**Product**
A battery-powered humanoid robot that walks on two legs and has two arms with grippers. The design files are published so that others can build and alter it.

**Who needs it**
- University labs and small robotics teams working on walking and handling.
- They need a whole machine they can open and repair, at a middle price. Cost matters, but a weak joint costs them more.

**Targets**
- 31 driven axes, grippers included.
- Height at most 1,300 mm; mass 33 kg.
- Passes an 800 mm doorway with its arms hanging.
- Walks at 1 m/s on level floors.
- Carries 0.5 kg in each hand with the arm stretched out.
- Reaches at least 550 mm from shoulder to fingertip.
- Grips things up to 100 mm wide.
- Runs two hours on a charge at 240 W average, from a 48 V supply.

**Use and safety**
- Indoors, dry, among people.
- A bystander can reach a stop button that cuts power to every drive.
- Hangs from a lab hoist by 6 mm shackles during tests.
- No cable loops outside that could catch.
- A drive can be changed with hand tools.

**Making it**
- 100 robots a year.
- The maker is a small robot builder with its own machine shop.
- There is no money for moulds or dies, and a few people assemble everything by hand.

**Design reasoning**

**What the joints must hold**

I start with torque, because 31 axes in 33 kg leave little for anything else. My link estimates soon run above the target, so I size the joints for 37 kg.

- Knee, in a squat with level thighs: about 33 kg above two knees on a 236 mm thigh gives 33 × 9.81 × 0.236 / 2 = 38 N m each.
- Hip roll, on one leg: 25 kg at 135 mm and the other leg's 6 kg at 270 mm give 49 N m.
- Ankle, leaning to the front edge of one sole: 37 × 9.81 × 0.113 = 41 N m.
- Shoulder, arm level: 2.9 kg at 0.25 m and 0.5 kg at 0.6 m give 10 N m.
- Elbow: 1.5 kg at 0.23 m and 0.5 kg at 0.43 m give 5.5 N m.

One drive size everywhere would be simplest to build. A drive strong enough for the knee weighs about 1.2 kg, though, and 25 of them come to 30 kg. So I make three, from two diameters:

| Drive | Gearing | Rated / peak, N m | Count | Where |
|---|---|---|---|---|
| R86-3 | 48:1 | 60 / 200 | 6 | hip pitch, knees, waist pair |
| R86-2 | 16:1 | 20 / 80 | 9 | shoulder pitch and roll, hip roll and yaw, waist yaw |
| R52 | 36:1 | 6 / 19 | 10 | arm yaw, elbows, forearm roll, ankles |

Together they weigh about 20 kg. Four small linear drives for the wrists and two gripper motors make up the 31. Motors, planetary gears and bearings are bought; we turn the housings and covers from 6061, and the output flanges from 7075. Each rotary drive carries its own board and two encoders. A pilot and a ring of screws hold it, so it is unbolted with hex keys.

**Two hips in one pelvis**

The hips stand 270 mm apart. If both pitch drives lie level, each back face ends 133 mm inboard of its hip centre. That leaves 4 mm between them, and a 6 mm cable has to leave each back. I tilt the pitch axes 45 degrees, which moves the middles of the back faces 82 mm apart.

The tilt has a price. Swinging a leg straight forward now takes all three hip drives. A 200 N m peak on the slanted axis also answers to 200 / cos 45° = 283 N m about the leg's cross axis. The roll and yaw drives bear that as tilt. One 50 × 66 × 8 crossed-roller bearing holds about 284 N m at rest, which leaves nothing spare, so these drives get two bearings side by side, good for about 550. The waist yaw drive gets the same pair.

The hip carrier, hip fork, thigh frame and shin frame are milled from 7075-T6. The fork is one cheek in front, 14 mm thick, and sees about 164 MPa at its weakest section, a third of yield; its fatigue life at the cable bore there has to be worked out. The knee is single-sided too. With the shin upright and the load at the sole's edge, its bearing sees under 30 N m of tilt, and the 80 N m peaks of hip roll and yaw together put 113 on it, of the 284 it holds, so a second cheek would only widen the thigh.

Ankle drives placed at the joint would hang 0.8 kg on the foot. I stack them in the shin, 139 and 194 mm above the ankle, and let them push behind the ankle through cranks and rods. With 28 mm cranks and a 44 mm heel lever, the pair gives 2 × 6 × 44/28 = 19 N m rated in pitch and 60 at peak, so the 41 N m lean can only be held briefly.

**A waist 73 mm high**

Only 73 mm separates the pelvis deck from the torso's foot. An 86 mm drive can't lie there, and drives in series would each have to hold the torso alone. So pitch and roll share a cross joint, and two drives in the torso move it through 60 mm cranks and rods that end 73 mm behind the cross.

Leaning 30 degrees with both arms out and loaded takes about 43 N m. Two R86-2 would give 49 rated, which leaves almost no margin for continuous work. Two R86-3 give 2 × 60 × 73/60 = 146 rated and 487 at peak. That peak would leave the yaw bearings a margin of only 1.1, and the 400 N m roll peak would bring the waist yoke's neck to its limit in twist. So the controller caps each waist drive at 100 N m, which halves the peaks to 243 and 200. The model's list of drives gives the peaks without this cap.

**Arms and hands**

Shoulder roll and elbow are forks with an idler bearing opposite the drive, so a single output bearing is enough there. The elbow's axis lies 12 mm ahead of the arm's centre line, and the arm folds to 115 degrees over a shallow throat.

Each wrist is a small cross pushed by two linear drives on levers of 18 and 19 mm. In pitch that gives 2 × 110 × 0.018 = 4 N m, against 1.3 for hand and load. In the gripper one screw moves both fingers, and links keep the tips parallel. Each pad travels 60 mm from the middle.

**Frames and skin for 100 a year**

Castings and moulded shells would need tooling we can't buy. Most loaded frames are milled. The pelvis is two laser-cut 4 mm plates of 6061, 88 mm apart, with the drive mounts between them. The torso follows the same plan, but its back plate is milled, because it thickens to 8 mm under the waist drives. Dowels take the shear between plates and mounts. Their holes are reamed through both pieces while screwed together, so each set stays together for life.

Covers are printed in tough resin, and all but the visor are painted. They are 2 mm thick on head, torso and waist, and 1.6 mm on most other links. The palm and fingertips are sintered PA12.

**Power, cables and stopping**

A 48 V, 480 Wh pack sits in the back of the torso. Power and bus run from drive to drive through hollow shafts of 12 and 7 mm bore, so no loop shows but at the wrists, where the gripper's 3 mm cable bows in the open. The trunk to the legs is 9 mm thick and passes a 12.1 mm hole in the waist cross.

The stop button stands proud of the middle of the back, 988 mm above the floor. One of its two contacts holds the contactor in the plus line, the other the transistors in the return. The shoulder mounts have ears with 6.8 mm holes for the shackles.

**Order of building**

The drives are built and tested first. Then come the pelvis with its hip carriers, the legs, the torso on its plates, and the arms. Cables are threaded before each output is bolted. The robot then hangs from its ears while every axis is swept, and most covers go on last. To change a drive, its covers come off and its link is unbolted.

**Against the brief**

- Axes: met, 31.
- Height: met, about 1,297 mm of 1,300.
- Mass: missed. My estimate is 37 kg, 12% over; most of it is drives and milled frames. The hip roll change below makes it 37.3 kg, and the larger pack adds to that; will you accept it rather than weaker joints?
- Doorway: met, about 648 mm over the forearms, of 800.
- Walking at 1 m/s: missed beyond short walks. Hip roll bears 49 N m half the time, which heats it like a steady 49 × √0.5 = 35 N m, against 20 rated. The gait itself is to be tested. The leg must swing at about 1 / 0.586 = 1.7 rad/s, or 98 degrees a second, and the hip pitch drive reaches 510.
- Payload: not shown. The shoulder needs half its rating, but the elbow has only 0.5 N m to spare on an estimated 1.5 kg. Forearm and hand must be weighed, and lightened if they pass 1.7 kg.
- Reach: met, 580 mm with the gripper fully open and 610 shut, against 550.
- Grip: met, 120 mm against 100.
- Two hours: missed as soon as the cells fade. 480 Wh / 240 W is exactly two hours, with no reserve. A larger, heavier pack is needed; its size has to be worked out, and with it the tray and the back cover.
- Stop button: missed for walking free among people. It is within reach and cuts every drive at once, but the robot then falls; the timed cut described below has to be worked out and tested.
- Hoist: met. The whole 37 kg on one 8 mm ear, with 4.6 mm of metal beyond its hole, gives 363 / (2 × 4.6 × 8) = 5 MPa in shear, against about 290 at yield.
- Cables: missed at the wrists, where a short bow of the gripper's cable lies open. A soft sleeve must cover it and still let the wrist move; its cut and its fixing have to be worked out on a moving wrist.
- Drive changes: to be tested. At shoulder roll and elbow, an idler bearing set with retaining compound must also be drawn off.
- Price and 100 a year: not costed. Parts, machine time and assembly hours have to be added up before release.

These weak spots remain, and all but the last are open:

- Hip roll holds 49 N m on one leg with a 20 N m rating, so that stance lasts seconds, and a sensor in the winding limits it. A three-stage drive cures it for about 0.4 kg more per robot, and must go in with a deeper cover and longer cables behind it, which have to be worked out. It keeps the two bearings and the 80 N m peak, as 200 would leave the hip pitch drive's single bearing nothing to spare.
- The drives have no brakes. Pressing stop lets the robot sink or fall unless it hangs from the hoist, and even there the arms sink. Stop must cut the arms at once, and the rest by a fixed timer that starts at the press and leaves the robot time to kneel; until that is tested, it walks near people only on the hoist. The timer's length has to be worked out, and so has a switched line for the arms alone, as the upper hub feeds them together with the waist.
- Only the controller's cap keeps the waist yoke's neck at half its limit in twist, and the waist yaw bearings at a margin of 550 / 243 = 2.3 instead of 1.1. A test of the neck alone doesn't lift the cap, as the bearings still need it. It must be locked into the drives' own boards, or neck and bearings be made stronger.
- The axes have no hard stops. The controller must keep a leg off the other leg and off a hanging hand. Stops in the metal have to be worked out for when it fails.
- The robot isn't sealed against water; the brief asks only for dry rooms.

The three-stage hip roll drive, the larger pack, the timed stop and the wrists' sleeves aren't in the model that follows yet. Its release waits for all four, and for the other open points above.

design.py (build123d, millimetres) builds the pieces and their assembly, and ends with product, the parts list, where each made piece names the folder of its shop programs. Its other words: bodies: what moves as one, the first standing still; joins: how the copies of a body hold; joints: a tree, each at 0 in the pose drawn; loops: pins that close a linkage; couples: gears, screws, belts and cables; cables: drawn only; order: each copy with the way it comes from, and how far; show: about six seconds of the product at work; yearly: how many are made in a year; spec: the ratings, loads, sizes and flows of such a product; drives: what moves each axis; tools: tool points with their payload; balances: it walks, flies, swims or balances; tolerances: datums, sizes and fits that matter, by piece. Part 1 of 4:

FILE: design.py
"""It faces -y, and its left side is +x."""

import math
from bisect import bisect
from functools import cache
from itertools import accumulate
from types import SimpleNamespace

from build123d import *


HIP_X = 135
ANKLE_Z, KNEE_Z, THIGH_Z, HIP_Z = 42, 350, 492, 586
HIP_SLANT = 45  # of the hip pitch axis
HIP_SEAM = 70  # from the roll axis, along the pitch axis
DECK_Z, WAIST_Z, BAND_Z, SHOULDER_Z, NECK_Z, HEAD_Z = 756, 799, 872, 1061, 1137, 1228
SHOULDER_X = 204
ARM_OUT = 10  # the arms hang this many degrees from the body
ARM_SEAM, ELBOW, FOREARM_SEAM, CUFF, WRIST = -86, -165, -267, -417, -424  # along the arm, from the shoulder
ELBOW_Y = -12  # the elbow's axis lies ahead of the arm's, so that the arm folds over a shallow throat
HAND_FORWARD, HAND_IN = 18, 12

# ---- Covers ----
WALL, LIMB_WALL = 2, 1.6  # of the covers of head and torso, and of the others
SMALL_HOLE = 2.8  # in feet, elbow forks, chest bosses, wrists and palms; they are left empty
SEAM = 0.5  # between fixed covers, and to each side of a seam that turns
# Outer bodies, as rows: place along the link, from and to across it, half the width the other way,
# fullness of the low and the high side (2 is an ellipse), and the widest line.
HEAD_ROWS = [(-63, -66, 66, 94, 3.3, 3.3, 0), (-56, -68, 68, 97, 3.3, 3.3, 0), (-40, -69, 69, 97, 3.3, 3.3, 0), (-15, -68, 67, 92, 3.2, 3.2, 0)]
HEAD_BACK = 52  # depth of the dome behind the last row
VISOR_ROWS = [(-84, -8, 8, 13, 2.4, 2.4, 0), (-82.5, -30, 30, 42, 2.6, 2.6, 0), (-78, -50, 50, 69, 3, 3, 0), (-71, -61, 61, 86, 3.2, 3.2, 0), (-63, -65, 65, 93, 3.3, 3.3, 0)]
CHEST_ROWS = [(BAND_Z, -73, 73, 91, 2.8, 2.8, 0), (900, -80, 80, 100, 2.9, 2.9, 0), (950, -87, 86, 109, 3, 3, 0), (1010, -90, 90, 115, 3, 3, 0), (1070, -91, 90, 116, 3.2, 3.2, 0),
              (1095, -87, 86, 116, 3.3, 3.3, 0), (1108, -74, 74, 113, 3.4, 3.4, 0), (1114, -48, 50, 98, 3.4, 3.4, 0), (1115.5, -34, 36, 70, 3, 3, 0)]
BAND_ROWS = [(825, -52, 52, 61, 3.2, 3.2, 0), (830, -57, 57, 69, 3, 3, 0), (838, -62, 62, 76, 2.9, 2.9, 0), (BAND_Z - SEAM, -71, 71, 88, 2.8, 2.8, 0)]
BOSS_X, BOSS_GAP, SHOULDER_OPENING = 102, 52, 104  # a chest boss's centre, half the width of the opening behind it, and where that begins
# Rings round a boss, from its face to its root in the chest: how far in front, from and to in x, below and above its centre, the fullness of its inner side, and its lean round the chest's corner.
BOSS_RINGS = [(99, 73, 138, 38, 38, 2.2, 0), (98.2, 69.5, 141, 41, 41, 2.3, 0.5), (95, 66, 144, 43.5, 43.5, 2.5, 2.5), (89.5, 62.5, 146, 45.5, 46, 2.8, 7), (82, 59, 148, 47, 48.5, 3, 12.5),
              (74, 55, 150, 48.5, 50.5, 3.2, 18), (67, 49.5, 151.5, 51, 52, 3.3, 22), (58, 44, 152.5, 53, 52.5, 3.3, 24), (44, 42, 153, 53, 51, 3.3, 24), (28, 42, 153, 52, 46, 3.3, 24)]
HUMP_X, HUMP = 82, [(40, 926), (95, 926), (95, 984), (136, 1004), (136, 1108), (40, 1108)]  # over the waist's cranks and the battery
KEEL_X, KEEL = 26, [(40, 968), (132, 968), (132, 1020), (40, 1020)]  # holds the stop button proud of the back, and away from the cranks
PELVIS_FAN = [(0, 59, 254, 60, 70, 2.5, 3.8), (9, 59, 246, 60, 70, 2.5, 3.7), (16, 59, 230, 60, 69, 2.4, 3.4), (23, 59, 210, 60, 67, 2.3, 3), (30, 59, 195, 60, 64, 2.2, 2.6),
              (38, 60, 185, 60, 61, 2.1, 2.2), (HIP_SLANT, 60.5, 181, 60, 60, 2, 2)]  # angle about the crotch, inner and outer radius, front, back, fullness below and above
DECK_ROWS = [(746, -68, 79, 90, 2.8, 2.8, 5), (752, -58, 68, 78, 2.8, 2.8, 5), (DECK_Z, -51, 60, 68, 2.8, 2.8, 5)]  # the deck's broken edge
HIP_FACE = -35  # the floor of the dish round the roll drive
HIP_ROWS = [(-HIP_SEAM + SEAM, -60, 60, 60, 2, 2, 0), (-62, -60, 60, 60, 2, 2, 0), (-58, -58, 60, 60, 2.05, 2, 0), (-54.5, -51, 60, 60, 2.3, 2, 0), (-51, -43.5, 60, 60, 2.8, 2.05, 0),
            (-45, -37.5, 59, 60, 3.7, 2.1, 0), (-36, HIP_FACE, 57, 60, 5.2, 2.3, 0), (-20, HIP_FACE, 54, 59.5, 7, 2.5, 0), (0, HIP_FACE, 50, 59, 7.5, 2.8, 0)]
HIP_WINDOW, SCALLOP = 90, (16, 77, 6)  # the opening in the dish, and the diameter, circle and count of the scallops in its rim
FORK_ROWS = [(THIGH_Z + SEAM, -57, 57, 57, 2, 2, 0), (508, -61, 56, 56, 2.1, 2, 0), (515, -63, 50, 53, 2.2, 2, -6), (519, -64, 18, 49, 2.3, 2.4, -22), (523, -66, -26, 45, 2.5, 3, -42),
             (534, -69, -42, 43, 2.8, 4, -49), (556, -72, -44, 43, 3.2, 4, -50), (HIP_Z, -71, -44, 43, 3.2, 4, -50)]
FORK_SCOOP = (6.4, 62, 207, 505)  # the shallow groove on the inner front: its diameter, its radius and angle about the yaw axis from behind, and its height
THIGH_ROWS = [(KNEE_Z, -16, 55, 57, 4, 2.4, 2), (405, -16, 55, 57, 4, 2.3, 2), (424, -17, 56, 57, 3.6, 2.2, 2), (432, -28, 56, 57, 2.6, 2.1, 1), (434, -48, 56, 57, 2.1, 2.1, 0),
              (442, -57, 56, 57, 2, 2.05, 0), (THIGH_Z - SEAM, -57, 57, 57, 2, 2, 0)]
SHIN_ROWS = [(54, -44, 44, 46, 3, 3.2, -18), (75, -50, 48, 51, 3, 3.2, -20), (140, -53, 52, 55, 3, 3.2, -22), (235, -54, 54, 56, 3, 3.2, -22), (256, -54, 52, 56, 3, 3.2, -22),
             (268, -54, 42, 56, 3, 3.2, -22), (271, -54, 10, 56, 3, 3.2, -22), (279, -54, -10, 56, 3, 3.2, -22), (300, -54, -18, 56, 3, 3.2, -22), (KNEE_Z, -54, -18, 58, 3, 3.2, -22)]
SHIN_PAD_X, SHIN_PAD = -55.5, [(12, 215, 5), (32, 215, 5), (32, 265, 5), (12, 265, 5)]  # the raised plate on the inner side
SHIN_ASLANT = 25
FOOT_ROWS = [(10, -116, 82, 59, 3.2, 3.2, -15), (18, -115, 81, 58, 3.2, 3.2, -15), (27, -104, 75, 52, 3.1, 3, -12), (32, -84, 67, 45, 3, 3, -8), (33, -66, 62, 41, 3, 3, -4)]
UPPER_ARM_ROWS = [(ARM_SEAM + SEAM, -52, 52, 49, 2.2, 2.2, 0), (-45, -54, 54, 49, 2.7, 2.7, 0), (0, -56, 56, 49, 3.3, 3.3, 0)]
ELBOW_R, ELBOW_HALF = 38, 34  # the link's round end, and half its width between the cheeks
ELBOW_LIP = (-28.5, 12)  # where the front cover's rim ends bluntly on the side of the drive's output, and up to what height over the axis
ELBOW_STEP = (-104, 36, 20)  # where its flat sides turn out toward the seam, their angle from level there, and the radius between
ELBOW_ROWS = [(ELBOW - 5, ELBOW_Y - ELBOW_R, ELBOW_Y + ELBOW_R, 49, 3.2, 3.2, ELBOW_Y), (-146, -50, 30.5, 49, 3.1, 3.2, -11), (-124, -50, 41, 49, 2.8, 3, -7), (ARM_SEAM - SEAM, -51, 51, 49, 2.2, 2.2, 0)]
CRADLE_ROWS = [(FOREARM_SEAM + SEAM, -52, 52, 53, 2.1, 2.1, 0), (-225, -53, 53, 52, 2.4, 2.4, 0), (ELBOW, -51, 51, 50, 3, 3, 0), (-130, -48, 48, 50, 3.4, 3.4, 0)]
CRADLE_SIDE = [(-62, -275), (-47, -190, 80), (-39, -135, 20), (24, -135, 26), (75, -275)]  # the cheeks' outline
CRADLE_SLOT, THROAT_R, BACK_THROAT = 35.5, 14, -208  # half the slot's width, its corners, and its floor behind
THROAT, THROAT_SLOPE = (-38, -221), 25  # (y, z) where the front floor begins to fall outward, and its angle; the folded link lies along it
FOREARM_ROWS = [(CUFF, -48, 48, 51, 2.3, 2.4, 0), (-390, -52, 51, 56, 2.3, 2.4, 0), (-340, -55, 53, 58, 2.3, 2.4, 0), (-295, -54, 53, 56, 2.2, 2.3, 0), (FOREARM_SEAM - SEAM, -52, 52, 53, 2.1, 2.1, 0)]


# ---- Rotary drives. z = 0 is the face that is bolted to the frame; the output points to +z. ----
# Angles at a drive's board are seen from behind; window is how near the axis, and how wide, the cover is open for the plugs.
# sensor: the encoders' chip, whose pole width suits the discs: 1.5 in the R86, 1.28 in the R52.
# square: the hub by which the planet carrier centres on the output flange, and drives it; tight is its interference across the flats.
LARGE = SimpleNamespace(
    name="R86", d=86, nose=64, plate=8, screw=4, bolts=6, bolt_circle=76, mount_screw=14, waist=79,
    bearing=(50, 66, 8), shoulder=54, bearing_grams=84, flange_circle=38, dowels=2, flange_screw=16, grip=8, spigot=20, tube=(14, 12), carrier_circle=42, carrier_screw=10,
    square=SimpleNamespace(flats=32, corner=3.5, high=6, tight=0.04),
    ring=(68, 63), bore=76, air_gap=68, hub=41, motor_end=-41, rotor_bearing="71803 pair", shaft=(17, 14.75), stator_grams=205, rotor_grams=100,
    lead=3.6, lead_circle=49, phases=(-69, -111, 66), thermistor=128, disc=34.5, track=13.5, sensor="iC-MU150", disc_grams=9, board=70, board_seat=-48, lugs=(42, 138, 222, 318),
    cover_screw=2.5, cover_length=10, cover_circle=81, cover_screws=(3, 90), dome=75, window=(18.5, 39), tail="6704", idler="6804", idler_gap=6)
SMALL = SimpleNamespace(
    name="R52", d=52, nose=38, plate=5, screw=3, bolts=4, bolt_circle=46, mount_screw=10, waist=47,
    bearing=(30, 41, 5), shoulder=33, bearing_grams=21, flange_circle=22, dowels=1, flange_screw=12, grip=6, spigot=12, tube=(8, 7), carrier_circle=22, carrier_screw=8,
    square=SimpleNamespace(flats=15, corner=2.5, high=3.5, tight=0.03),
    ring=(41.5, 36), bore=43, air_gap=36.5, hub=24, motor_end=-36, rotor_bearing="71801 pair", shaft=(12, 9), stator_grams=55, rotor_grams=35,
    lead=1.8, lead_circle=34, phases=(-64, -90, -116), thermistor=118, disc=30, track=11.2, sensor="iC-MU", disc_grams=7, board=49, board_seat=-44.5, lugs=(90, 210, 330),
    cover_screw=2, cover_length=16, cover_circle=47.5, cover_screws=(4, 45), dome=52, window=(14.5, 26), tail="6702", idler="6801", idler_gap=8.5)
# The motors' air gaps bear 46 kPa (R86) and 25 kPa (R52) at peak torque. The ring gears have 126 teeth of module 0.5, and 120 of module 0.3.
# extra: length of a third large stage; stages: their ratios, from the motor on; torques in N m, speed in degrees a second; grams of ring, carrier and sun
# ring_seat: the ring gear's widest diameter; pins: how many hold a ring gear that is shrunk in, and how far they stand out of the housing
R86_3 = SimpleNamespace(name="R86-3", size=LARGE, twin=False, extra=12, stages=(3, 4, 4), rated=60, peak=200, speed=510, gear_grams=(125, 210, 35), ring_seat=76, pins=None)
R86_2 = SimpleNamespace(name="R86-2", size=LARGE, twin=False, extra=0, stages=(4, 4), rated=20, peak=80, speed=1560, gear_grams=(77, 90, 8), ring_seat=76, pins=None)
R52 = SimpleNamespace(name="R52", size=SMALL, twin=False, extra=0, stages=(3, 3, 4), rated=6, peak=19, speed=780, gear_grams=(39, 44, 9), ring_seat=41.5, pins=(3, 1))
# Hip roll, hip yaw and waist yaw bear the pitch drives' torque as tilt, 283 N m at a hip's peak and 487 at the waist's, so they have two output bearings.
# A full-complement 50 x 66 x 8 bears 9.8 kN, or 284 N m, at rest, and the clamped pair about 550 N m.
R86_2_TWIN = SimpleNamespace(**vars(R86_2) | dict(twin=True, gear_grams=(78, 90, 8), ring_seat=75, pins=(6, -1)))
L28 = SimpleNamespace(rated=110, peak=160, speed=math.degrees(0.03))  # the wrist's linear drive: N, and 30 mm/s as degrees a second on a lever of 1 m
# Stations along a drive; those from GEAR_END on move back by its extra.
LIP, GEAR_END, HUB_FRONT = -2, -22, -26
COILS, SHIELD_FRONT, HOUSING_END, SHIELD_END = -1.3, -1.7, -3, -4.5  # from the motor's end
DRIVE_END = -7  # from the board's seat
NIP = 0.05  # an output bearing's outer ring stands this far out of its seat, where a twin drive's mount or a pinned ring gear clamps it
CLAMP_ROOM = 0.3  # between carrier and flange, and between a screwed ring gear and its housing, so that their screws clamp the bearing's rings
CARRIER_PLATE, PLANETS = 2.5, 4
SQUARE_WALL, SQUARE_CLEAR, SQUARE_LEAD_IN = 2, 0.5, 0.3  # of a carrier's square hub: its wall, the room at its end and corners, and its chamfer
RING_FLANGE, RING_CIRCLE = 4, 71.5  # of the large ring gear, which takes four M3 and two dowels
RING_NOTCH = (3.06, 0.2)  # width of the notches for those dowels, and how far they run on past them toward the axis
RING_PIN, PIN_LAND = (3, 8), 6  # the pins of a ring gear that is shrunk in, and the length of ring and housing that they stand in the middle of
RING_PIN_ROOM = 0.1  # of those pins in the ring gear, whose holes come ready made
RACE_LIP = 2  # thickness of the shoulders that a twin drive's bearings are clamped between
DOWEL_OUT = 4  # how far an output's dowels stand out
ZERO_PIN = 2  # through nose and flange, it holds a drive at the angle that its encoder learns as zero; a twin drive is held by its dowels in a jig
FLAT = 0.4  # depth of the flat on a rotor shaft
RIM = -10  # length of the housing's thick ends, which take the screws
BOARD, LUG = 1.6, 7
DISC, DISC_GAP = 2, 1.4  # an encoder disc's thickness, and how far it stands off the board
COLLAR, FLOAT, HUB_STOP, HUB_SCREW = 0.7, 0.3, 1, (2, 2.5)  # of the output's encoder hub: its collar, its end play, the lip that stops on the tube, and its set screw
TAIL_WALL = 1.5  # of the cover's boss round the tail bearing
THERMISTOR_LEAD, PHASE_HOLE = 1.8, 3
OUTLET = (24, 13)  # the large cover's third window, for the fused plug of the small drives
THERMAL_PAD = (27, 34.5, 72, 3)  # radii, angle and free thickness

# ---- Standard parts ----
PITCH = {2: 0.4, 2.5: 0.45, 3: 0.5, 4: 0.7, 6: 1, 8: 1.25}
CLEARANCE = {2: 2.4, 2.5: 2.9, 3: 3.4, 4: 4.5}
CAP_HEAD = {2: (3.8, 1.5), 2.5: (4.5, 2), 3: (5.5, 2.5), 4: (7, 3), 6: (10, 4.5), 8: (13, 5.5)}  # ISO 4762: head and key
BEARINGS = {"6702": (15, 21, 4), "6704": (20, 27, 4), "6801": (12, 21, 5), "6804": (20, 32, 7),
            "71801 pair": (12, 21, 10), "71803 pair": (17, 26, 10)}
FLANGE = 1  # of a plain bush
SEAT, PRESS, SHRINK, SLIP, GLUE = 0.01, 0.02, 0.06, 0.03, 0.05  # on the diameter; a ball bearing takes the least
RUN, PRINTED = 0.1, 0.2  # play of a hard-anodised pivot, and of a pin that runs in a printed piece
BONDED = 0.3  # play of a bush that is bonded into a printed piece
# Rod ends for wide angles. From the ball's centre: reach to its foot, top to the bolt's head, shank to the rod.
ROD_ENDS = {m: SimpleNamespace(m=m, ball=ball, neck=neck, foot=foot, eye=eye, width=width, reach=reach, top=top, flats=flats, shank=shank, bolt=bolt, grams=grams)
            for m, ball, neck, foot, eye, width, reach, top, flats, shank, bolt, grams in [
                (3, 8, 4.4, 4.4, 11, 3.5, 6, 5, 5.5, 14, 16, 2), (6, 14, 8, 8, 20, 6, 9, 7, 9, 24, 22, 9), (8, 18, 12, 16, 25, 8, 12, 10, 12, 30, 30, 26)]}

# ---- Frames but for waist, ankles and wrists ----
SIDE, PLATE, EDGE = 44, 4, 0.8  # side plates stand this far from the middle, are this thick, and overhang what is screwed to them
MOUNT_EDGE, MOUNT_SCREWS, MOUNT_DOWELS = 24.5, (-13.5, -5.5, 5.5, 13.5), (-20.5, 20.5)  # along each edge of a drive mount
FORK_HALF, FORK_FOOT, FORK_CABLE = 30, 15, 13  # the hip fork's half width, its foot's thickness, and the bore for its cable
CARRIER_FOOT, CARRIER_FACE = -57, -24  # a roll carrier's seat on the pitch drive, and the face for its roll drive
CARRIER_BACK = 26  # where its foot ends
HIP_CARRIER_HALF, BOLT_ROOM = (34, 40, 46), 30  # half widths of the hip carrier at foot, gussets and ring, and of the room between its gussets
GUSSET_TOP, GUSSET_TOE = (CARRIER_FACE + 9, 0), (16, -44)  # (y, z) of the ends of a gusset's slope
WAIST_YAW_Z = 745
KNEE_FACE = -25
ANKLE_DRIVES, ANKLE_FACE, ANKLE_CRANK, HEEL = (236, 181), 15, 28, 44
WAIST_DRIVES, WAIST_CRANK, HORN = (970, 882), 60, 73
YOKE_R, YOKE_TOP, YOKE_RING, YOKE_SCREWS = 43, 772, 3, (74, 8)  # the waist yoke's base, the ring under it, and their circle of screws
# bush: bore, outside, flange and length; a trunnion's cap is screwed to its lug with M2.5
ANKLE_CROSS = SimpleNamespace(name="Ankle", half=15, thick=16, bush=(8, 10, 15, 9.5), lug=6, r=13, cap=18, cap_screws=(13.5, 3), cable=0)
WAIST_CROSS = SimpleNamespace(name="Waist", half=20, thick=22, bush=(12, 14, 20, 12), lug=7, r=16, cap=30, cap_screws=(23, 6), cable=12.1)
CROSS_GAP, CAP = FLANGE + 0.05, 2.5
SOLE, FOOT_PLATE = 5, 5
FOOT_BOLTS = [(x, y) for x in (-11, 11) for y in (-29, 29)]
TORSO_FOOT, NECK_PLATE_Z, NECK_SCREW_Z = 829, 1096, 1148
TORSO_FOOT_BOLTS, NECK_BOLTS = (-38, -26, 26, 38), (-20, 20)
HOIST_EAR, HOIST_R, HOIST_HOLE = (37, 37), 8, 6.8  # above and beside a shoulder's axis, the metal round the hole, and the hole for a 6 mm shackle
FOOT_DOWEL, FOOT_DOWEL_AT, FOOT_EAR = 8, (41, 845), (8, 12)  # the dowels that take the waist's shear; how far their ears reach round them, and their depth
ARM_YAW_FACE, ELBOW_FACE, FOREARM_FACE = -68, -25, -277
SHOULDER_CHEEK, ELBOW_CHEEK, CHEEK = 39, 35, 6  # inner faces and thickness of the forks
ELBOW_RIB, ELBOW_PRONG = 31, 18  # half widths of the elbow frame, and of a prong of its fork
IDLER_BOLT = 12
PUSHER_X, PUSHER_Y, PUSHER_TOP, PUSHER_BOTTOM, PUSHER_WEB = 11, -18, -298, -362, 2.5
PUSHER_BOLTS = (-314, -350)
WRIST_BALL, WRIST_LINK, WRIST_CROSS, WRIST_GAP = 19, 42, 7, 0.5

# ---- Gripper: y across the jaws, z from the wrist's centre ----
CASE_TOP, CASE_END, CASE_D = -28, -62, 54
KNUCKLE, STAY, TIE = (22, -86), (22, -100), (31, -96)  # pivots of the driven crank, and of the two links that keep a fingertip parallel
FINGER, FINGER_SHUT, FINGER_OPEN, FINGER_NOW = 44, -23, 77, -13  # length of stay and tie, and their angles from straight down
KNUCKLE_ARM, FINGER_LINK = 32, 33  # from a knuckle's pivot to its elbow, and from there to the fingertip
LEVER, LEVER_THICK = 13, 6  # from a knuckle's pivot to the crosshead's pin
TONGUE = (12, 2)  # half the length and half the width of the crosshead's guide
# Outward from the middle lie finger link, knuckle, tie, palm and stay; these are their outer faces.
LINK_HALF, KNUCKLE_HALF, TIE_HALF, PALM_HALF, STAY_HALF, LINK_GAP = 6.5, 10.5, 14.5, 19.5, 25, 0.4
PALM_SIDE = [(27, CASE_END), (34, CASE_END - 3, 6), (36, -96, 9), (26, -107, 5)]
PALM_WINDOW, PALM_NECK = -77, 10  # the top of a knuckle's window, and the height of the cone between case and flat sides
PALM_HOLES = [(29, CASE_END - 7), (12, -103)]
PIVOT = SimpleNamespace(bush=(5, 7, 11, 8))  # bore, outside, flange and length of a knuckle's bushes
# The front fingertip is a round paddle, the rear one a narrow thumb. Rows: height from the stay's lower pin, thickness behind the pad, and half width.
PADDLE_ROWS = [(-46, 2.5, 6), (-44, 4, 14), (-39, 6.5, 22.5), (-31, 10, 29.5), (-20, 14, 33), (-9, 18, 32), (-3, 19.5, 29.5), (1, 19.5, 26)]
THUMB_ROWS = [(-46, 2.5, 5), (-44, 4, 9.5), (-39, 6.5, 12.5), (-31, 10, 15), (-20, 14, 17.5), (-9, 18, 19.5), (-3, 19.5, 20.5), (1, 19.5, 20.5)]
PAD, PAD_TOP, LUG_R, OUTER_LUG = 2, -7, 4, 28.5
GRIP_CABLE = 16  # behind the wrist's centre
MOTOR_D, LAMP, LAMP_Z = 45, (10, 3.5), -36  # the window in the case's front shows the motor's status light
YOKE_BOLTS = [(x, y) for x in (-13, 13) for y in (-5, 5)]
MOTOR_BOLTS = [(0, -16), (-10, 14), (10, 14)]
PALM_BOLTS = [(x, y) for x in (-7, 7) for y in (-24, 24)]

# ---- Electrics but for camera and eyes ----
CAMERA, CAMERA_Z, CAMERA_FACE, CAMERA_BOLT = (88, 25, 24), 1064, -90, 22.5
PACK, PACK_Z, PACK_BOLT = (150, 80, 84), 1060, 88
TRAY = SimpleNamespace(sheet=1.5, half=PACK[0] / 2 + 0.3, high=PACK[2] / 2 + 0.3, deep=PACK[1] + 2, strap=20, tongue=25, lip=14, bolt=12, rim=6)
PACK_PAD = (146, 3, 84)  # foam that keeps the pack off the back plate's screws; the tray squeezes it by a third
PACK_PORTS, PORT_D = [(x, PACK_Z + 30) for x in (-55, 55)], 12  # the pack's on/off button and charging socket
COMPUTER, COMPUTER_Z, COMPUTER_BOLTS = (100, 26, 96), 975, [(x, z) for x in (-40, 40) for z in (-38, 38)]
HUB, HUB_BOLTS, UPPER_HUB_Z, LOWER_HUB_Z = (76, 13, 44), [(-33, 0), (33, 0)], 1040, 702
IMU, IMU_Z, IMU_BOLTS = (34, 7, 22), 720, [(-13, 0), (13, 0)]
POWER_BOARD, POWER_Z, POWER_BOLTS, POWER_GAP = (130, 70), 1055, [(x, z) for x in (-60, 60) for z in (-30, 30)], 5
EYE_X, EYE, EYE_BOARD, EYE_BOARD_Y, EYE_BOLTS = 39, (16, 41), (120, 50), -62, [(x, z) for x in (-55, 55) for z in (-19, 19)]
HAND_BOARD, HAND_BOARD_Z, HAND_BOLTS = (54, 40), -334, [(-23.5, 0), (23.5, 0)]
RESISTOR, RESISTOR_Z, RESISTOR_BOLTS = (50, 16, 29), 903, [(-20, -10.7), (20, 10.7)]
CUT_OUT = (20, 7, 3.5)
STOP_AT, STOP_D = (0, KEEL[2][0], 988), 16


# ---- Features that many pieces share ----
X, Y, Z = Vector(1, 0, 0), Vector(0, 1, 0), Vector(0, 0, 1)
DOWN = (Align.CENTER, Align.CENTER, Align.MAX)
UP = (Align.CENTER, Align.CENTER, Align.MIN)


def sin(degrees):
    return math.sin(math.radians(degrees))


def cos(degrees):
    return math.cos(math.radians(degrees))


def facing(origin, way, x=None):
    return Plane(origin, x_dir=x, z_dir=way)


def at_y(y):
    """A sketch plane with x across and z up."""
    return Plane.XZ.offset(-y)


def spots(plane, points, z=0):
    return [Plane(plane.from_local_coords((x, y, z)), plane.x_dir, plane.z_dir) for x, y in points]


def circle_of(d, count, first=None):
    first = 180 / count if first is None else first
    return [(d / 2 * cos(first + 360 * k / count), d / 2 * sin(first + 360 * k / count)) for k in range(count)]


def both_sides(*corners):
    """The corners of an outline's right half, and their mirror images."""
    return [*corners, *((-c[0], *c[1:]) for c in reversed(corners) if c[0])]


def outline(corners, mode=Mode.ADD):
    """A polygon in the sketch; a corner's third number rounds it."""
    face = Face(Wire.make_polygon([c[:2] for c in corners]))
    for x, y, r in (c for c in corners if len(c) > 2):
        face = face.fillet_2d(r, [min(face.vertices(), key=lambda v: math.hypot(v.X - x, v.Y - y))])
    add(face, mode=mode)


def turned(profile):
    """Revolves (diameter, z) corners about z."""
    revolve(Face(Wire.make_polygon([(d / 2, 0, z) for d, z in profile])), Axis.Z)


def block(x0, x1, y0, y1, z0, z1):
    return Solid.make_box(x1 - x0, y1 - y0, z1 - z0, Plane((x0, y0, z0)))


def peg(plane, d, start, end):
    return Solid.make_cylinder(d / 2, end - start, plane.offset(start))


def holes(planes, d, depth):
    with Locations(*planes):
        Cylinder(d / 2, depth, align=DOWN, mode=Mode.SUBTRACT)


def tapped(planes, m, depth):
    """Blind threads, drilled on by two pitches for the tap."""
    holes(planes, m - PITCH[m], depth + 2 * PITCH[m])
    holes(planes, m, depth)


def countersunk(planes, m, depth):
    holes(planes, CLEARANCE[m], depth)
    with Locations(*planes):
        Cone(0.12 * m, 1.12 * m, m, align=DOWN, mode=Mode.SUBTRACT)


def lead_in(face, d, way=1):
    """Chamfers the mouth of a bore that opens along the face's z, or against it."""
    with Locations(facing(face.origin, face.z_dir * way)):
        Cone(d / 2 - 0.1, d / 2 + 0.4, 0.5, align=DOWN, mode=Mode.SUBTRACT)


def lug_faces(centre, way, c):
    """The outer faces of a cross joint's fork."""
    return [facing(Vector(centre) + way * side * (c.half + CROSS_GAP + c.lug), way * side, Z) for side in (-1, 1)]


def trunnion_seats(centre, way, c):
    """In line through both lugs of a cross joint's fork."""
    for end in lug_faces(centre, way, c):
        holes([end], c.bush[0] + SEAT, c.lug)
        holes(spots(end, circle_of(*c.cap_screws)), 2.5, c.lug)


def drive_seat(face, size, twin=False):
    """Pilot bore and bolt circle in a plate that a drive's front face bears on. A twin drive's outer bearing sits in it, and is clamped by its lip."""
    pilot, depth = (size.bearing[1] + SEAT, size.plate - RACE_LIP - NIP) if twin else (size.nose, size.plate)
    holes([face.offset(depth)], pilot, depth)
    if twin:
        holes([face.offset(size.plate)], race_lip(size), size.plate)
    lead_in(face, pilot, -1)
    countersunk(spots(face, circle_of(size.bolt_circle, size.bolts), size.plate), size.screw, size.plate)


def dowel_spots(size):
    return circle_of(size.flange_circle, size.dowels, 0)


def flange_seat(face, size, thick):
    """Pilot bore, dowel holes and bolt circle in a link that bears on a drive's output."""
    bolts = spots(face, circle_of(size.flange_circle, size.bolts), thick)
    holes([face.offset(thick)], size.spigot, thick)
    lead_in(face, size.spigot, -1)
    holes(spots(face, dowel_spots(size), thick), size.screw + SLIP, thick)
    holes(bolts, CLEARANCE[size.screw], thick)
    if thick > size.grip:
        holes(bolts, CAP_HEAD[size.screw][0] + 0.5, thick - size.grip)


def output_of(face, size, x=None):
    """The output face of the drive that is bolted to face; its dowel lies along x."""
    return facing(face.offset(size.plate + 1).origin, face.z_dir, x or face.x_dir)


# ---- Where the drives sit, each in its link's own frame ----
WAIST_YAW = facing((0, 0, WAIST_YAW_Z), Z, X)
HIP = facing((HIP_X, 0, HIP_Z), (cos(HIP_SLANT), 0, -sin(HIP_SLANT)), (-sin(HIP_SLANT), 0, -cos(HIP_SLANT)))
SHOULDER = facing((SHOULDER_X, 0, SHOULDER_Z), X, -Z)
LEG = Plane((HIP_X, 0, 0))
ARM = facing((SHOULDER_X, 0, SHOULDER_Z), (-sin(ARM_OUT), 0, cos(ARM_OUT)), (cos(ARM_OUT), 0, sin(ARM_OUT)))
CARRIER_PITCH = Plane.XY.offset(CARRIER_FOOT - LARGE.plate - 1)
CARRIER_SEAT = output_of(CARRIER_PITCH, LARGE, Y)
CARRIER_ROLL = facing((0, CARRIER_FACE, 0), -Y, X)
ROLL_OUT = CARRIER_FACE - LARGE.plate - 1
HIP_YAW = facing((0, 0, THIGH_Z), Z, X)
KNEE = facing((KNEE_FACE, 0, KNEE_Z), -X, Z)
ANKLE_SEATS = [facing((0, ANKLE_FACE, z), Y, X * side) for z, side in zip(ANKLE_DRIVES, (1, -1))]
WAIST_SEATS = [facing((0, SIDE, z), Y, X * side) for z, side in zip(WAIST_DRIVES, (-1, 1))]
ARM_YAW = facing((0, 0, ARM_YAW_FACE), Z, Y)
ELBOW_SEAT = facing((ELBOW_FACE, ELBOW_Y, ELBOW), -X, Z)
FOREARM_ROLL = facing((0, 0, FOREARM_FACE), -Z, X)

# ---- Cover screws. A post stands on a frame; a tie joins two covers. Each faces its screw's head. ----
POST_D, POST_FLOOR = 9, 2.5
TIE_HOLE = 3.6  # ISO 273 coarse, as both covers are printed
PELVIS_POSTS = [facing((x, SIDE + PLATE, 660), Y) for x in (-58, 58)]
PELVIS_TIES = [facing((side * x, 0, z), -Y) for side in (-1, 1) for x, z in [(93, 713), (101, 703)]]
HIP_POSTS = [facing((x, CARRIER_BACK, -52), Y) for x in (-24, 24)]
HIP_TIES = [facing((x, 0, z), Y) for x, z in [(-46, -46), (46, -46), (0, 50.5)]]
FORK_POSTS = [facing((x, -50, z), -Y) for x in (-27, 27) for z in (545, 560)]
FORK_SIDE_POSTS = [facing((side * FORK_HALF, -43, 523), X * side) for side in (-1, 1)]
COLLAR_POSTS = [facing((side * (3 + 30 * sin(45)), 3 + 30 * cos(45), THIGH_Z + 13.5), (side, 1, 0)) for side in (-1, 1)]  # on the round corners of the fork's foot
THIGH_POSTS = [facing((8, SIDE + PLATE, z), Y) for z in (405, 470)]
THIGH_TIES = [facing((x, -5, z), X * (x / abs(x))) for x, z in [(50, 455), (50, 419), (-51, 479)]]
SHIN_POSTS = [facing((x, ANKLE_FACE + SMALL.plate, z), Y) for x, z in [(-38.5, 304), (0, 142)]]
SHIN_TIES = [facing((x, 0, z), -Y) for x, z in [(46, 213), (44, 118), (-47, 213), (-45, 118), (-47, 315)]]
BACK_POSTS = [facing((side * x, SIDE + PLATE, z), Y) for x, z in [(116, SHOULDER_Z), (70, 1010)] for side in (-1, 1)]  # the lower two take a slap on the stop button
CHEST_TIES = [facing((side * x, 0, z), -Y) for side in (-1, 1) for x, z in [(95, 973), (90, 942)]]
BAND_POSTS = [facing((x, 0, TORSO_FOOT), -Z) for x in (-45, 45)]
UPPER_ARM_POSTS = [facing((x, side * (SHOULDER_CHEEK + CHEEK), z), Y * side) for side, low in [(-1, -78), (1, -44)] for x in (-16, 16) for z in (-22, low)]
BARREL_SCREWS = [facing((48 * sin(a), CARRIER_FACE - 4, 48 * cos(a)), (sin(a), 0, cos(a))) for a in (-90, -30, 30, 90)]
ELBOW_POSTS = [facing((x, ELBOW_Y + side * ELBOW_RIB, z), Y * side) for side in (-1, 1) for x, z in [(11, -145), (-20, -145), (-12, -175)]]
CRADLE_POSTS = [facing((x * (ELBOW_CHEEK + CHEEK / 2), side * ELBOW_PRONG, -244), Y * side) for side in (-1, 1) for x in (-1, 1)]
FOREARM_POSTS = [facing((x, side * 7, z), Y * side) for side in (-1, 1) for x in (-32.5, 32.5) for z in (-299, -380)]
VISOR_POSTS = [facing((x, EYE_BOARD_Y, z), Y) for x, z in EYE_BOLTS]
CAP_SCREWS = [facing((x, y, SOLE), -Z) for x in (-36, 36) for y in (-78, 58)]


# ---- Lofted bodies ----
ACROSS_Y = Plane((0, 0, 0), x_dir=(0, 1, 0), z_dir=(0, 0, 1))  # rows whose from and to are front and back
ALONG_Y = Plane((0, 0, 0), x_dir=(0, 0, 1), z_dir=(0, 1, 0))  # rows from front to back


def oval(low, high, right, left, n_low, n_high, mid, count=24, first=20):
    """Evenly spaced points round a superellipse that reaches from low to high in x, and from -left to right in y."""
    fine = []
    for k in range(721):
        c, s = cos(k / 2 + first), sin(k / 2 + first)
        n, reach = (n_high, high - mid) if c > 0 else (n_low, mid - low)
        r = (abs(c) ** n + abs(s) ** n) ** (-1 / n)
        fine.append(Vector(mid + reach * r * c, (right if s > 0 else left) * r * s))
    run = [0, *accumulate((b - a).length ** 0.6 for a, b in zip(fine, fine[1:]))]
    spots = [(bisect(run, s := run[-1] * k / count) - 1, s) for k in range(count)]
    return [fine[i] + (fine[i + 1] - fine[i]) * ((s - run[i]) / (run[i + 1] - run[i])) for i, s in spots]


def ring_through(plane, points, parts=2):
    """A closed curve in several splines that meet smoothly."""
    p, n = 3 * [plane.from_local_coords(q) for q in points], len(points) // parts
    way = lambda k: (8 * (p[k + 1] - p[k - 1]) - (p[k + 2] - p[k - 2])) / 12
    return Wire([Edge.make_spline(p[k:k + n + 1], [way(k), way(k + n)], parameters=list(range(n + 1)), scale=False) for k in range(0, len(points), n)])


def evenly(rows, count):
    """Rows at even steps, on curves that pass through the given ones and never overshoot them."""
    steps = [math.hypot(b[0] - a[0], max(abs(v - u) for u, v in zip(a[1:4], b[1:4]))) for a, b in zip(rows, rows[1:])]
    rates = [[(v - u) / h for u, v in zip(a, b)] for a, b, h in zip(rows, rows[1:], steps)]
    slopes = [rates[0], *([2 * p * q / (p + q) if p * q > 0 else 0 for p, q in zip(a, b)] for a, b in zip(rates, rates[1:])), rates[-1]]
    run, out = [0, *accumulate(steps)], []
    for i in range(count):
        k = min(bisect(run, s := i * run[-1] / (count - 1)), len(steps)) - 1
        t, h = (s - run[k]) / steps[k], steps[k]
        out.append([(1 + 2 * t) * (1 - t) ** 2 * a + t * (1 - t) ** 2 * h * p + t * t * (3 - 2 * t) * b + t * t * (t - 1) * h * q for a, b, p, q in zip(rows[k], rows[k + 1], slopes[k], slopes[k + 1])])
    return out


def barrel(row, depth):
    """Rows that close an end over depth, as if its section were turned about the line from low to high."""
    at, low, high, half, n_low, n_high, mid = row
    shrink = lambda angle, n: (1 - sin(angle) ** n) ** (1 / n)
    return [(at + depth * sin(a), mid + (low - mid) * shrink(a, n_low), mid + (high - mid) * shrink(a, n_high), half * cos(a), n_low, n_high, mid) for a in range(12, 85, 12)]


def inside(rows, wall, shut):
    """The rows of the room that a wall leaves. At an end that isn't shut it runs 1 past."""
    fine, out = evenly(rows, 500), []
    for row in fine:
        if (shut[0] and row[0] < fine[0][0] + wall) or (shut[1] and row[0] > fine[-1][0] - wall):
            continue
        near = [(r, math.sqrt(wall**2 - (r[0] - row[0]) ** 2)) for r in fine if abs(r[0] - row[0]) < wall]
        low, high, half = max(r[1] + w for r, w in near), min(r[2] - w for r, w in near), min(r[3] - w for r, w in near)
        out.append([row[0], low, high, half, *row[4:6], min(max(row[6], low + 1.5), high - 1.5)])
    out = evenly(out, 40)
    out[0][0] -= not shut[0]
    out[-1][0] += not shut[1]
    return out


def lofted(rows, wall=0, shut=(False, False), start=0, end=0, at=Plane.XY, count=24, parts=2):
    """A smooth solid through rows, or with wall the room inside it. start and end close it round over that depth."""
    rows = [*(barrel(rows[0], -start)[::-1] if start else []), *rows, *(barrel(rows[-1], end) if end else [])]
    if wall:
        rows = inside(rows, wall, (shut[0] or bool(start), shut[1] or bool(end)))
    return Solid.make_loft([ring_through(at.offset(z), oval(low, high, half, half, *rest), parts) for z, low, high, half, *rest in evenly(rows, count)])


# ---- The skin: each link's outer body, or with wall the room inside it ----
def head_body(wall=0):
    return lofted(HEAD_ROWS, wall, end=HEAD_BACK, at=ALONG_Y, count=18)


def visor_body(wall=0):
    return lofted(VISOR_ROWS, wall, (True, False), at=ALONG_Y, count=14)


def chest_boss(wall):
    """The dome over a shoulder pitch drive, in front on the left. Its skirt runs out into the chest and the shoulder line."""
    rings = []
    for front, inner, outer, below, above, n, lean in evenly([(BOSS_RINGS[0][0], *BOSS_RINGS[1][1:]), *BOSS_RINGS[2:]] if wall else BOSS_RINGS, 18):
        plane = facing((BOSS_X, wall - front, SHOULDER_Z), (sin(lean), -cos(lean), 0), (cos(lean), sin(lean), 0))
        inner, outer = ((x - BOSS_X) / cos(lean) for x in (inner + wall, outer - wall))
        rings.append(ring_through(plane, oval(inner, outer, above - wall, below - wall, n, 2, 0)))
    return Solid.make_loft(rings).cut(block(SHOULDER_OPENING + 1 - wall, 170, wall / 2 - BOSS_GAP, 10, 990, 1130))


def hump_body(corners, half, wall):
    with BuildPart() as hump:
        with BuildSketch(Plane.YZ):
            Polygon(*corners, align=None)
            if wall:
                offset(amount=-wall, kind=Kind.INTERSECTION)
        extrude(amount=half - wall, both=True)
        fillet([e for e in hump.edges() if e.center().Y > 50], 7 - wall)
    return hump.part


def torso_body(wall=0):
    front = chest_boss(wall)
    rear, hump = front.mirror(Plane.XZ), hump_body(HUMP, HUMP_X, wall).fuse(hump_body(KEEL, KEEL_X, wall))
    return lofted(CHEST_ROWS, wall, (False, True), at=ACROSS_Y, count=30).fuse(front, front.mirror(Plane.YZ), rear, rear.mirror(Plane.YZ), hump)


def band_body(wall=0):
    return lofted(BAND_ROWS, wall, (True, False), at=ACROSS_Y, count=8, parts=4)


def pelvis_body(wall=0):
    """A fan of sections about a point under the crotch, from one hip seam to the other, cut level at the deck."""
    pivot = Vector(0, 0, HIP_Z - HIP_X + HIP_SEAM / cos(HIP_SLANT))
    rows = evenly([(8 * a, *r) for a, *r in [*[(-a, *r) for a, *r in PELVIS_FAN[:0:-1]], *PELVIS_FAN]], 13)
    rings = []
    for k, (angle, inner, outer, front, back, n_low, n_high) in enumerate(rows):
        angle = angle / 8 + (0.8 if wall else -0.25) * ((k == len(rows) - 1) - (k == 0))
        plane = Plane(pivot, x_dir=(sin(angle), 0, cos(angle)), z_dir=(-cos(angle), 0, sin(angle)))
        rings.append(ring_through(plane, oval(inner + wall, outer - wall * (1 + 1.2 * cos(2 * angle)), back - wall, front - wall, n_low, n_high, (inner + outer) / 2, first=110)))
    with BuildPart() as pelvis:
        add(Solid.make_loft(rings))
        rim = [(z - wall, *r) for z, *r in DECK_ROWS]
        add(Solid.make_box(300, 300, 200, Plane((-150, -150, rim[0][0] + 0.5))) - lofted(rim, at=ACROSS_Y, count=5), mode=Mode.SUBTRACT)
    return pelvis.part


def hip_body(wall=0):
    """About the roll axis; z runs out along the pitch axis. Beyond a round collar, the front sinks into a dish for the fork's cheek."""
    return lofted(HIP_ROWS, wall, end=59, at=ACROSS_Y, count=34)


def fork_body(wall=0):
    return lofted(FORK_ROWS, wall, end=43, at=ACROSS_Y, count=44)


def thigh_body(wall=0):
    return lofted(THIGH_ROWS, wall, start=58, count=44)


def shin_body(wall=0):
    shin = lofted(SHIN_ROWS, wall, end=58, count=50)
    return shin if wall else shin.fuse(prism(Plane.YZ.offset(SHIN_PAD_X), SHIN_PAD, 8))


def foot_body(wall=0):
    return lofted(FOOT_ROWS, wall, (False, True), at=ACROSS_Y, count=14)


def upper_arm_body(wall=0):
    return lofted(UPPER_ARM_ROWS, wall, end=49, at=ACROSS_Y, parts=4)


def elbow_body(way, wall=0):
    """Front or back of a tube whose sides are cut flat below an arched step, and whose end is turned about the elbow's axis."""
    (step, slope, r), flat = ELBOW_STEP, ELBOW_HALF - wall
    step += wall * (1 - sin(slope)) / cos(slope)
    with BuildPart() as link:
        add(lofted(ELBOW_ROWS, wall, at=ACROSS_Y, count=7, parts=8))
        with BuildSketch(at_y(ELBOW_Y)) as front:
            outline(both_sides((flat, ELBOW), (flat, step, r + wall), (flat + 40 * cos(slope), step + 40 * sin(slope))))
        extrude(front.sketch, amount=70, dir=Y * way, mode=Mode.INTERSECT)
        revolve(link.faces().sort_by(Axis.Z)[0], Axis((0, ELBOW_Y, ELBOW), X * -way), 90)
    return link.part


def cradle_body(wall=0):
    """The fork below the elbow: a tube whose sides rise as two blunt cheeks."""
    with BuildPart() as cradle:
        add(lofted(CRADLE_ROWS, wall, count=4, parts=4))
        with BuildSketch(Plane.YZ):
            outline(CRADLE_SIDE)
            if wall:
                offset(amount=-wall)
        extrude(amount=60, both=True, mode=Mode.INTERSECT)
    return cradle.part


def forearm_body(wall=0):
    return lofted(FOREARM_ROWS, wall, (True, False), count=5, parts=4)


# ---- The rotary drives. Profiles are (diameter, z), from the front along the outside and back through the bore. ----
def behind(z):
    return facing((0, 0, z), -Z, X)


def polar(r, angle):
    return r * cos(angle), r * sin(angle)


def bearing_back(size):
    return LIP - size.bearing[2]


def race_lip(size):
    """The bore of a shoulder that touches only an output bearing's outer ring."""
    return (size.bearing[0] + size.bearing[1]) / 2 + 2


def ring_front(drive):
    return bearing_back(drive.size) - RACE_LIP * drive.twin

def housing_profile(drive):
    """A twin housing has no nose. Its bearings go in from the front, and the outer one stands out as its pilot."""
    s, back = drive.size, drive.extra
    flange, race, _ = s.bearing
    nose, high, seat, lip, end = s.nose - SLIP, s.plate - 2, race - PRESS, race_lip(s), s.motor_end + HOUSING_END - back
    step = bearing_back(s) + (NIP if drive.pins else CLAMP_ROOM)
    ring, rim = (drive.ring_seat - SHRINK, ring_front(drive) - PIN_LAND - 1) if drive.pins else (drive.ring_seat, RIM)
    mouth = rim if drive.twin else GEAR_END - back
    body = [(s.d, 0), (s.d, rim), (s.waist, rim), (s.waist, end - RIM), (s.d, end - RIM), (s.d, end), (s.bore + 0.6, end), (s.bore, end + 0.3),
            *([(s.bore, mouth), (ring, mouth + (s.bore - ring) / 2)] if drive.pins else [])]
    if drive.twin:
        return [*body, (ring, ring_front(drive)), (lip, ring_front(drive)), (lip, bearing_back(s)), (seat, bearing_back(s)), (seat, -0.3), (seat + 0.6, 0)]
    return [(nose - 1, high), (nose, high - 0.5), (nose, 0), *body, (ring, step), (min(seat + 0.6, ring), step), (seat, step + 0.3), (seat, LIP), (lip, LIP),
            (s.shoulder + 1, LIP + 0.7), (s.shoulder + 1, 0), (flange + 1, 0), (flange + 1, high)]


def cover_seat(size):
    """Where the heads of the cover's screws bear: on its flange, or on its end if it has none."""
    return size.motor_end + SHIELD_END - 2 if size.dome < size.d else size.board_seat + DRIVE_END


def cover_bolts(size, z):
    return spots(behind(z), circle_of(size.cover_circle, *size.cover_screws))


def board_screws(size):
    return [polar(size.board / 2 - 4, angle) for angle in size.lugs]


def ring_bolts(z):
    return spots(Plane.XY, [polar(RING_CIRCLE / 2, angle) for angle in (60, 120, 240, 300)], z)


def ring_dowels(z):
    return spots(Plane.XY, circle_of(RING_CIRCLE, 2, 0), z)


def ring_pins(drive):
    """Radial, in the housing's thick rim. They bear the peak torque even when heat has eased the shrink fit."""
    (count, out), z = drive.pins, ring_front(drive) - PIN_LAND / 2
    return [facing((x, y, z), (x, y, 0)) for x, y in circle_of(drive.size.d + 2 * out, count, 90 / count)]


def zero_hole(size, r):
    way = Vector(polar(1, 360 / size.bolts))
    return facing(way * r + Z * (size.plate / 2 - 1), way)


def make_housing(drive):
    s, end = drive.size, drive.size.motor_end + HOUSING_END
    with BuildPart() as housing:
        turned(housing_profile(drive))
        tapped(spots(Plane.XY, circle_of(s.bolt_circle, s.bolts)), s.screw, s.mount_screw - s.plate + 1.5)
        tapped(cover_bolts(s, end - drive.extra), s.cover_screw, s.cover_length - end + cover_seat(s) + 1)
        if not drive.twin:
            holes([zero_hole(s, s.nose / 2)], ZERO_PIN + SLIP, (s.nose - s.bearing[0]) / 2)
        if drive.pins:
            holes([p.offset(-drive.pins[1]) for p in ring_pins(drive)], RING_PIN[0] - PRESS, (s.d - drive.ring_seat) / 2 + 0.2)
        else:
            countersunk(ring_bolts(0), 3, -bearing_back(s))
            holes(ring_dowels(0), 3 - PRESS, -bearing_back(s))
    return housing.part


def flange_profile(size, twin=False):
    """The bearings' inner rings are clamped between a shoulder and the planet carrier."""
    d, face, back, spigot = size.bearing[0], size.plate + 1, bearing_back(size) + CLAMP_ROOM, size.spigot - SLIP
    recess, seat, bore = size.flange_circle - 8, size.tube[0] + GLUE, size.tube[1]
    mouth = [(recess, back), (recess, LIP), (seat + 0.8, LIP), (seat, LIP + 0.4)]
    low, high = (size.plate - RACE_LIP, size.plate) if twin else (LIP, -0.4)
    return [(spigot - 1, face + 3), (spigot, face + 2.5), (spigot, face), (d - 1, face), (d, face - 0.5), (d, high), (size.shoulder, high), (size.shoulder, low), (d + PRESS, low),
            (d + PRESS, back + 0.4), (d - 0.8, back), *mouth, (seat, size.plate), (bore, size.plate), (bore, face + 2.2), (bore + 1.6, face + 3)]


def carrier_bolts(size, z):
    return spots(behind(z), circle_of(size.carrier_circle, PLANETS, 90 / size.bolts))


def square_socket(size):
    """The carrier's hub is pressed into it. Only the flats bear, and one faces each screw."""
    hub = size.square
    return SimpleNamespace(flats=hub.flats - hub.tight, corner=hub.corner - SQUARE_CLEAR, deep=hub.high - CLAMP_ROOM + SQUARE_CLEAR, angle=90 / size.bolts, lead_in=SQUARE_LEAD_IN)


def make_output_flange(size, twin=False):
    face, back, socket = Plane.XY.offset(size.plate + 1), bearing_back(size) + CLAMP_ROOM, square_socket(size)
    with BuildPart() as flange:
        turned(flange_profile(size, twin))
        tapped(spots(face, circle_of(size.flange_circle, size.bolts)), size.screw, size.flange_screw - size.grip + 1.2)
        holes(spots(face, dowel_spots(size)), size.screw - PRESS, 2 * size.screw)
        with BuildSketch(behind(back)):
            RectangleRounded(socket.flats, socket.flats, socket.corner, rotation=socket.angle)
        extrude(amount=-socket.deep, mode=Mode.SUBTRACT)
        chamfer(flange.faces().sort_by(Axis.Z)[0].inner_wires()[0].edges(), socket.lead_in)
        tapped(carrier_bolts(size, back), size.screw, size.carrier_screw - CARRIER_PLATE + 1.2)
        if not twin:
            holes([zero_hole(size, size.bearing[0] / 2)], ZERO_PIN + SLIP, 3)
    return flange.part


def shield_profile(size):
    """The rim behind it is milled down to the lugs that the board stands on."""
    race = BEARINGS[size.rotor_bearing][1]
    seat, spigot, rim, hub = race - SEAT, size.bore - SLIP, size.board + 1 - GLUE, size.hub - GLUE
    front, flange, floor = (size.motor_end + z for z in (SHIELD_FRONT, HOUSING_END, SHIELD_END))
    room = [(size.hub - 5, floor), (size.hub - 5, HUB_FRONT - 11.5), (race - 3, HUB_FRONT - 11.5)] if size is LARGE else [(race - 3, floor)]
    return [(hub - 0.6, HUB_FRONT), (hub, HUB_FRONT - 0.3), (hub, size.motor_end), (hub + 3, size.motor_end), (hub + 3, front), (spigot - 0.6, front), (spigot, front - 0.3),
            (spigot, flange), (size.d, flange), (size.d, floor), (rim, floor), (rim, size.board_seat), (size.board - 14, size.board_seat), (size.board - 14, floor),
            *room, (race - 3, HUB_FRONT - 10), (seat, HUB_FRONT - 10), (seat, HUB_FRONT - 0.3), (seat + 0.6, HUB_FRONT)]


def motor_leads(size):
    """The place and diameter of each phase lead, and of the thermistor's pair. Each runs straight from the stator to its pad."""
    return [(polar(size.lead_circle / 2, angle), size.lead if angle in size.phases else THERMISTOR_LEAD) for angle in (*size.phases, size.thermistor)]


def make_stator_hub(size):
    floor = size.motor_end + SHIELD_END
    with BuildPart() as hub:
        turned(shield_profile(size))
        with BuildSketch(behind(floor)):
            Circle(size.d / 2)
            with Locations(*(Location(at, angle) for at, angle in zip(board_screws(size), size.lugs))):
                Rectangle(10, LUG, mode=Mode.SUBTRACT)
        extrude(amount=floor - size.board_seat, mode=Mode.SUBTRACT)
        holes(cover_bolts(size, floor), CLEARANCE[size.cover_screw], HOUSING_END - SHIELD_END)
        tapped(spots(behind(size.board_seat), board_screws(size)), 2, 4 if size is SMALL else 6)
        for at, d in motor_leads(size):
            holes(spots(behind(floor), [at]), d + 0.6, SHIELD_FRONT - SHIELD_END)
    return hub.part


def shaft_profile(size):
    """Its rear end is stepped, to seat the rotor's encoder disc."""
    d, bore = size.shaft
    disc = size.board_seat + DISC_GAP
    return [(d + SEAT - 0.8, GEAR_END + 8), (d + SEAT, GEAR_END + 7.6), (d + SEAT, HUB_FRONT - 10), (d + 2.5, HUB_FRONT - 10), (d + 2.5, disc + DISC), (d - GLUE, disc + DISC),
            (d - GLUE, disc + 0.3), (d - 0.6, disc), (bore, disc), (bore, GEAR_END + 8)]


def shaft_flat(size, play):
    """What is milled off the shaft, and stands in the bores of rotor and sun."""
    return block(size.shaft[0] / 2 - FLAT + play, size.shaft[0] / 2 + 0.5, -4, 4, HUB_FRONT + play, GEAR_END + 8)


def make_rotor_shaft(size):
    with BuildPart() as shaft:
        turned(shaft_profile(size))
        add(shaft_flat(size, 0), mode=Mode.SUBTRACT)
    return shaft.part


def disc_front(size):
    """Of the output's encoder disc."""
    return size.board_seat - BOARD - DISC_GAP


def tail_back(size):
    """Of the bearing that carries the encoder hub, and with it the rear end of the cable tube."""
    return disc_front(size) - DISC - COLLAR - FLOAT - BEARINGS[size.tail][2]


def cover_profile(size, idler):
    bore, floor, end = size.tube[1] + 1, size.motor_end + SHIELD_END, size.board_seat + DRIVE_END
    d, _, width = BEARINGS[size.idler]
    seat, race, stop = end - size.idler_gap, BEARINGS[size.tail][1], tail_back(size)
    boss, tail = (race + 4, seat + 0.5) if idler else (race + 2 * TAIL_WALL, stop - TAIL_WALL)
    flange = [(size.d, floor - 2), (size.dome, floor - 2)] if size.dome < size.d else []
    last = seat - width if idler else tail
    stub = [(d + 2.5, tail), (d + 2.5, seat), (d + SEAT, seat), (d + SEAT, last + 0.4), (d - 0.8, last)] * idler
    return [(size.d, floor), *flange, (size.dome, end + 0.3), (size.dome - 0.6, end), (boss, end), (boss, tail + 0.5), (boss - 1, tail), *stub, (bore + 1.2, last), (bore, last + 0.6),
            (bore, stop - FLOAT), (race - 1.6, stop - FLOAT), (race - 1.6, stop), (race - SEAT, stop), (race - SEAT, end + 1.2), (race + 0.6, end + 1.5), (size.board + 1, end + 1.5), (size.board + 1, floor)]


def make_drive_cover(size, idler=False):
    """The plugs lie flat in its windows, and the tail bearing sits in its boss. With idler it also carries the bearing for the far cheek of a fork."""
    with BuildPart() as cover:
        turned(cover_profile(size, idler))
        holes(cover_bolts(size, cover_seat(size)), CLEARANCE[size.cover_screw], 2)
        with BuildSketch(behind(size.board_seat - 1)):
            for angle, (near, width) in [(0, size.window), (180, size.window), *[(90, OUTLET)] * (size is LARGE)]:
                with Locations(polar(near + 15, angle)):
                    RectangleRounded(30, width, 2.6, rotation=angle)
        extrude(amount=-DRIVE_END - 1, mode=Mode.SUBTRACT)
    return cover.part


def tube_profile(drive):
    """Faced to length, as it sets the gap between the output's encoder disc and its sensor."""
    (d, bore), front, end = drive.size.tube, drive.size.plate, tail_back(drive.size) + HUB_STOP - drive.extra
    return [(d - 0.5, front), (d, front - 0.25), (d, end + 0.25), (d - 0.5, end), (bore, end), (bore, front)]


def make_cable_tube(drive):
    """Turns with the output, and keeps the cables off the rotor. Its glue cures with the cover on, while the tail bearing centres it."""
    with BuildPart() as tube:
        turned(tube_profile(drive))
    return tube.part


def encoder_hub_profile(size):
    d, front, end = BEARINGS[size.tail][0], disc_front(size), tail_back(size)
    seat, collar, bore = front - DISC, front - DISC - COLLAR, size.tube[0] + SLIP
    return [(d - 0.6, front), (d - GLUE, front - 0.3), (d - GLUE, seat), (d + 2, seat), (d + 2, collar), (d - SEAT, collar), (d - SEAT, end + 0.3), (d - 0.6, end),
            (size.tube[1] + 0.6, end), (size.tube[1], end + 0.3), (size.tube[1], end + HUB_STOP), (bore, end + HUB_STOP), (bore, front - 0.3), (bore + 0.6, front)]


def hub_screw(size, r):
    """It faces away from the board's plugs, so that a key reaches it."""
    return facing((0, r, tail_back(size) + HUB_STOP + 1.5), Y)


def make_encoder_hub(size):
    """Carries the output's disc against a collar, and slides in the tail bearing. With the cover off, its set screw frees it, and so the board."""
    d = BEARINGS[size.tail][0]
    with BuildPart() as hub:
        turned(encoder_hub_profile(size))
        holes([hub_screw(size, d / 2)], HUB_SCREW[0], (d - size.tube[0]) / 2 + 0.3)
    return hub.part


def make_driver_board(size):
    """Its top faces the cover; the origin is the middle of the side that lies on the hub's lugs."""
    with BuildPart() as board:
        with BuildSketch():
            Circle(size.board / 2)
            Circle(size.tube[0] / 2 + 0.75, mode=Mode.SUBTRACT)
            with Locations(*board_screws(size)):
                Circle(1.1, mode=Mode.SUBTRACT)
            with Locations(*circle_of(size.cover_circle + 0.5, *size.cover_screws)):  # the small cover's screws pass its rim
                Circle(1.8, mode=Mode.SUBTRACT)
            if size is LARGE:
                with Locations(*(polar(size.lead_circle / 2, angle) for angle in size.phases)):
                    Circle(PHASE_HOLE / 2, mode=Mode.SUBTRACT)
        extrude(amount=BOARD)
    return board.part


def make_thermal_pad():
    """Insulates the underside of the large board's bridges, and leads their heat into the hub."""
    inner, outer, angle, thick = THERMAL_PAD
    with BuildPart() as pad:
        with BuildSketch():
            Circle(outer)
            Circle(inner, mode=Mode.SUBTRACT)
            outline([(0, 0), polar(2 * outer, 90 - angle / 2), polar(2 * outer, 90 + angle / 2)], Mode.INTERSECT)
        extrude(amount=thick)
    return pad.part


def make_ring(outer, inner, front, back):
    with BuildPart() as ring:
        turned([(outer, front), (outer, back), (inner, back), (inner, front)])
    return ring.part


def make_stator(size):
    """Laminated teeth with their coils."""
    end, coils, yoke, tips = size.motor_end, HUB_FRONT - COILS, size.hub + 4, size.air_gap - 3
    with BuildPart() as stator:
        turned([(size.hub, HUB_FRONT), (yoke, HUB_FRONT), (yoke, coils), (tips, coils), (tips, HUB_FRONT), (size.air_gap, HUB_FRONT),
                (size.air_gap, end), (tips, end), (tips, end + COILS), (yoke, end + COILS), (yoke, end), (size.hub, end)])
    return stator.part


def make_rotor(size):
    """A steel can with the magnets inside it, on an end plate and a hub."""
    can, hub, bore, end = size.bore - 1, size.shaft[0] + 2.5, size.shaft[0] - PRESS, size.motor_end
    with BuildPart() as rotor:
        turned([(bore, GEAR_END), (hub, GEAR_END), (hub, GEAR_END - 0.7), (can, GEAR_END - 0.7), (can, end - 0.5), (can - 2, end - 0.5), (can - 2, end),
                (size.air_gap + 0.8, end), (size.air_gap + 0.8, HUB_FRONT), (can - 2, HUB_FRONT), (can - 2, GEAR_END - 2.2), (hub, GEAR_END - 2.2), (hub, HUB_FRONT), (bore, HUB_FRONT)])
        add(shaft_flat(size, SLIP) & make_ring(hub, 1, GEAR_END, HUB_FRONT))
    return rotor.part


def make_ring_gear(drive):
    """Shrunk into its heated housing and pinned, or slid in and screwed on from the front."""
    s, front = drive.size, ring_front(drive)
    with BuildPart() as ring:
        add(make_ring(s.ring[0], s.ring[1], front, GEAR_END - drive.extra))
        if drive.pins:
            add(make_ring(drive.ring_seat, s.ring[1], front, front - PIN_LAND))
            holes(ring_pins(drive), RING_PIN[0] + RING_PIN_ROOM, RING_PIN[1])
        else:
            add(make_ring(drive.ring_seat - SLIP, s.ring[1], front, front - RING_FLANGE))
            holes(ring_bolts(front), 3, RING_FLANGE)
            with BuildSketch(behind(front)):  # the rim centres the ring, so the dowels only keep it from turning
                with PolarLocations(drive.ring_seat / 2, 2):
                    SlotCenterToCenter(drive.ring_seat - RING_CIRCLE + 2 * RING_NOTCH[1], RING_NOTCH[0])
            extrude(amount=RING_FLANGE, mode=Mode.SUBTRACT)
    return ring.part


def sun_d(drive):
    """The first stage's pitch circle."""
    return drive.size.ring[1] / (drive.stages[0] - 1)


def make_sun_gear(drive):
    """Pressed on against the rotor, and keyed by the shaft's flat."""
    s = drive.size
    with BuildPart() as sun:
        add(make_ring(sun_d(drive), s.shaft[0] - PRESS, GEAR_END + 8, GEAR_END))
        add(shaft_flat(s, SLIP) & make_ring(sun_d(drive), 1, GEAR_END + 8, GEAR_END))
    return sun.part
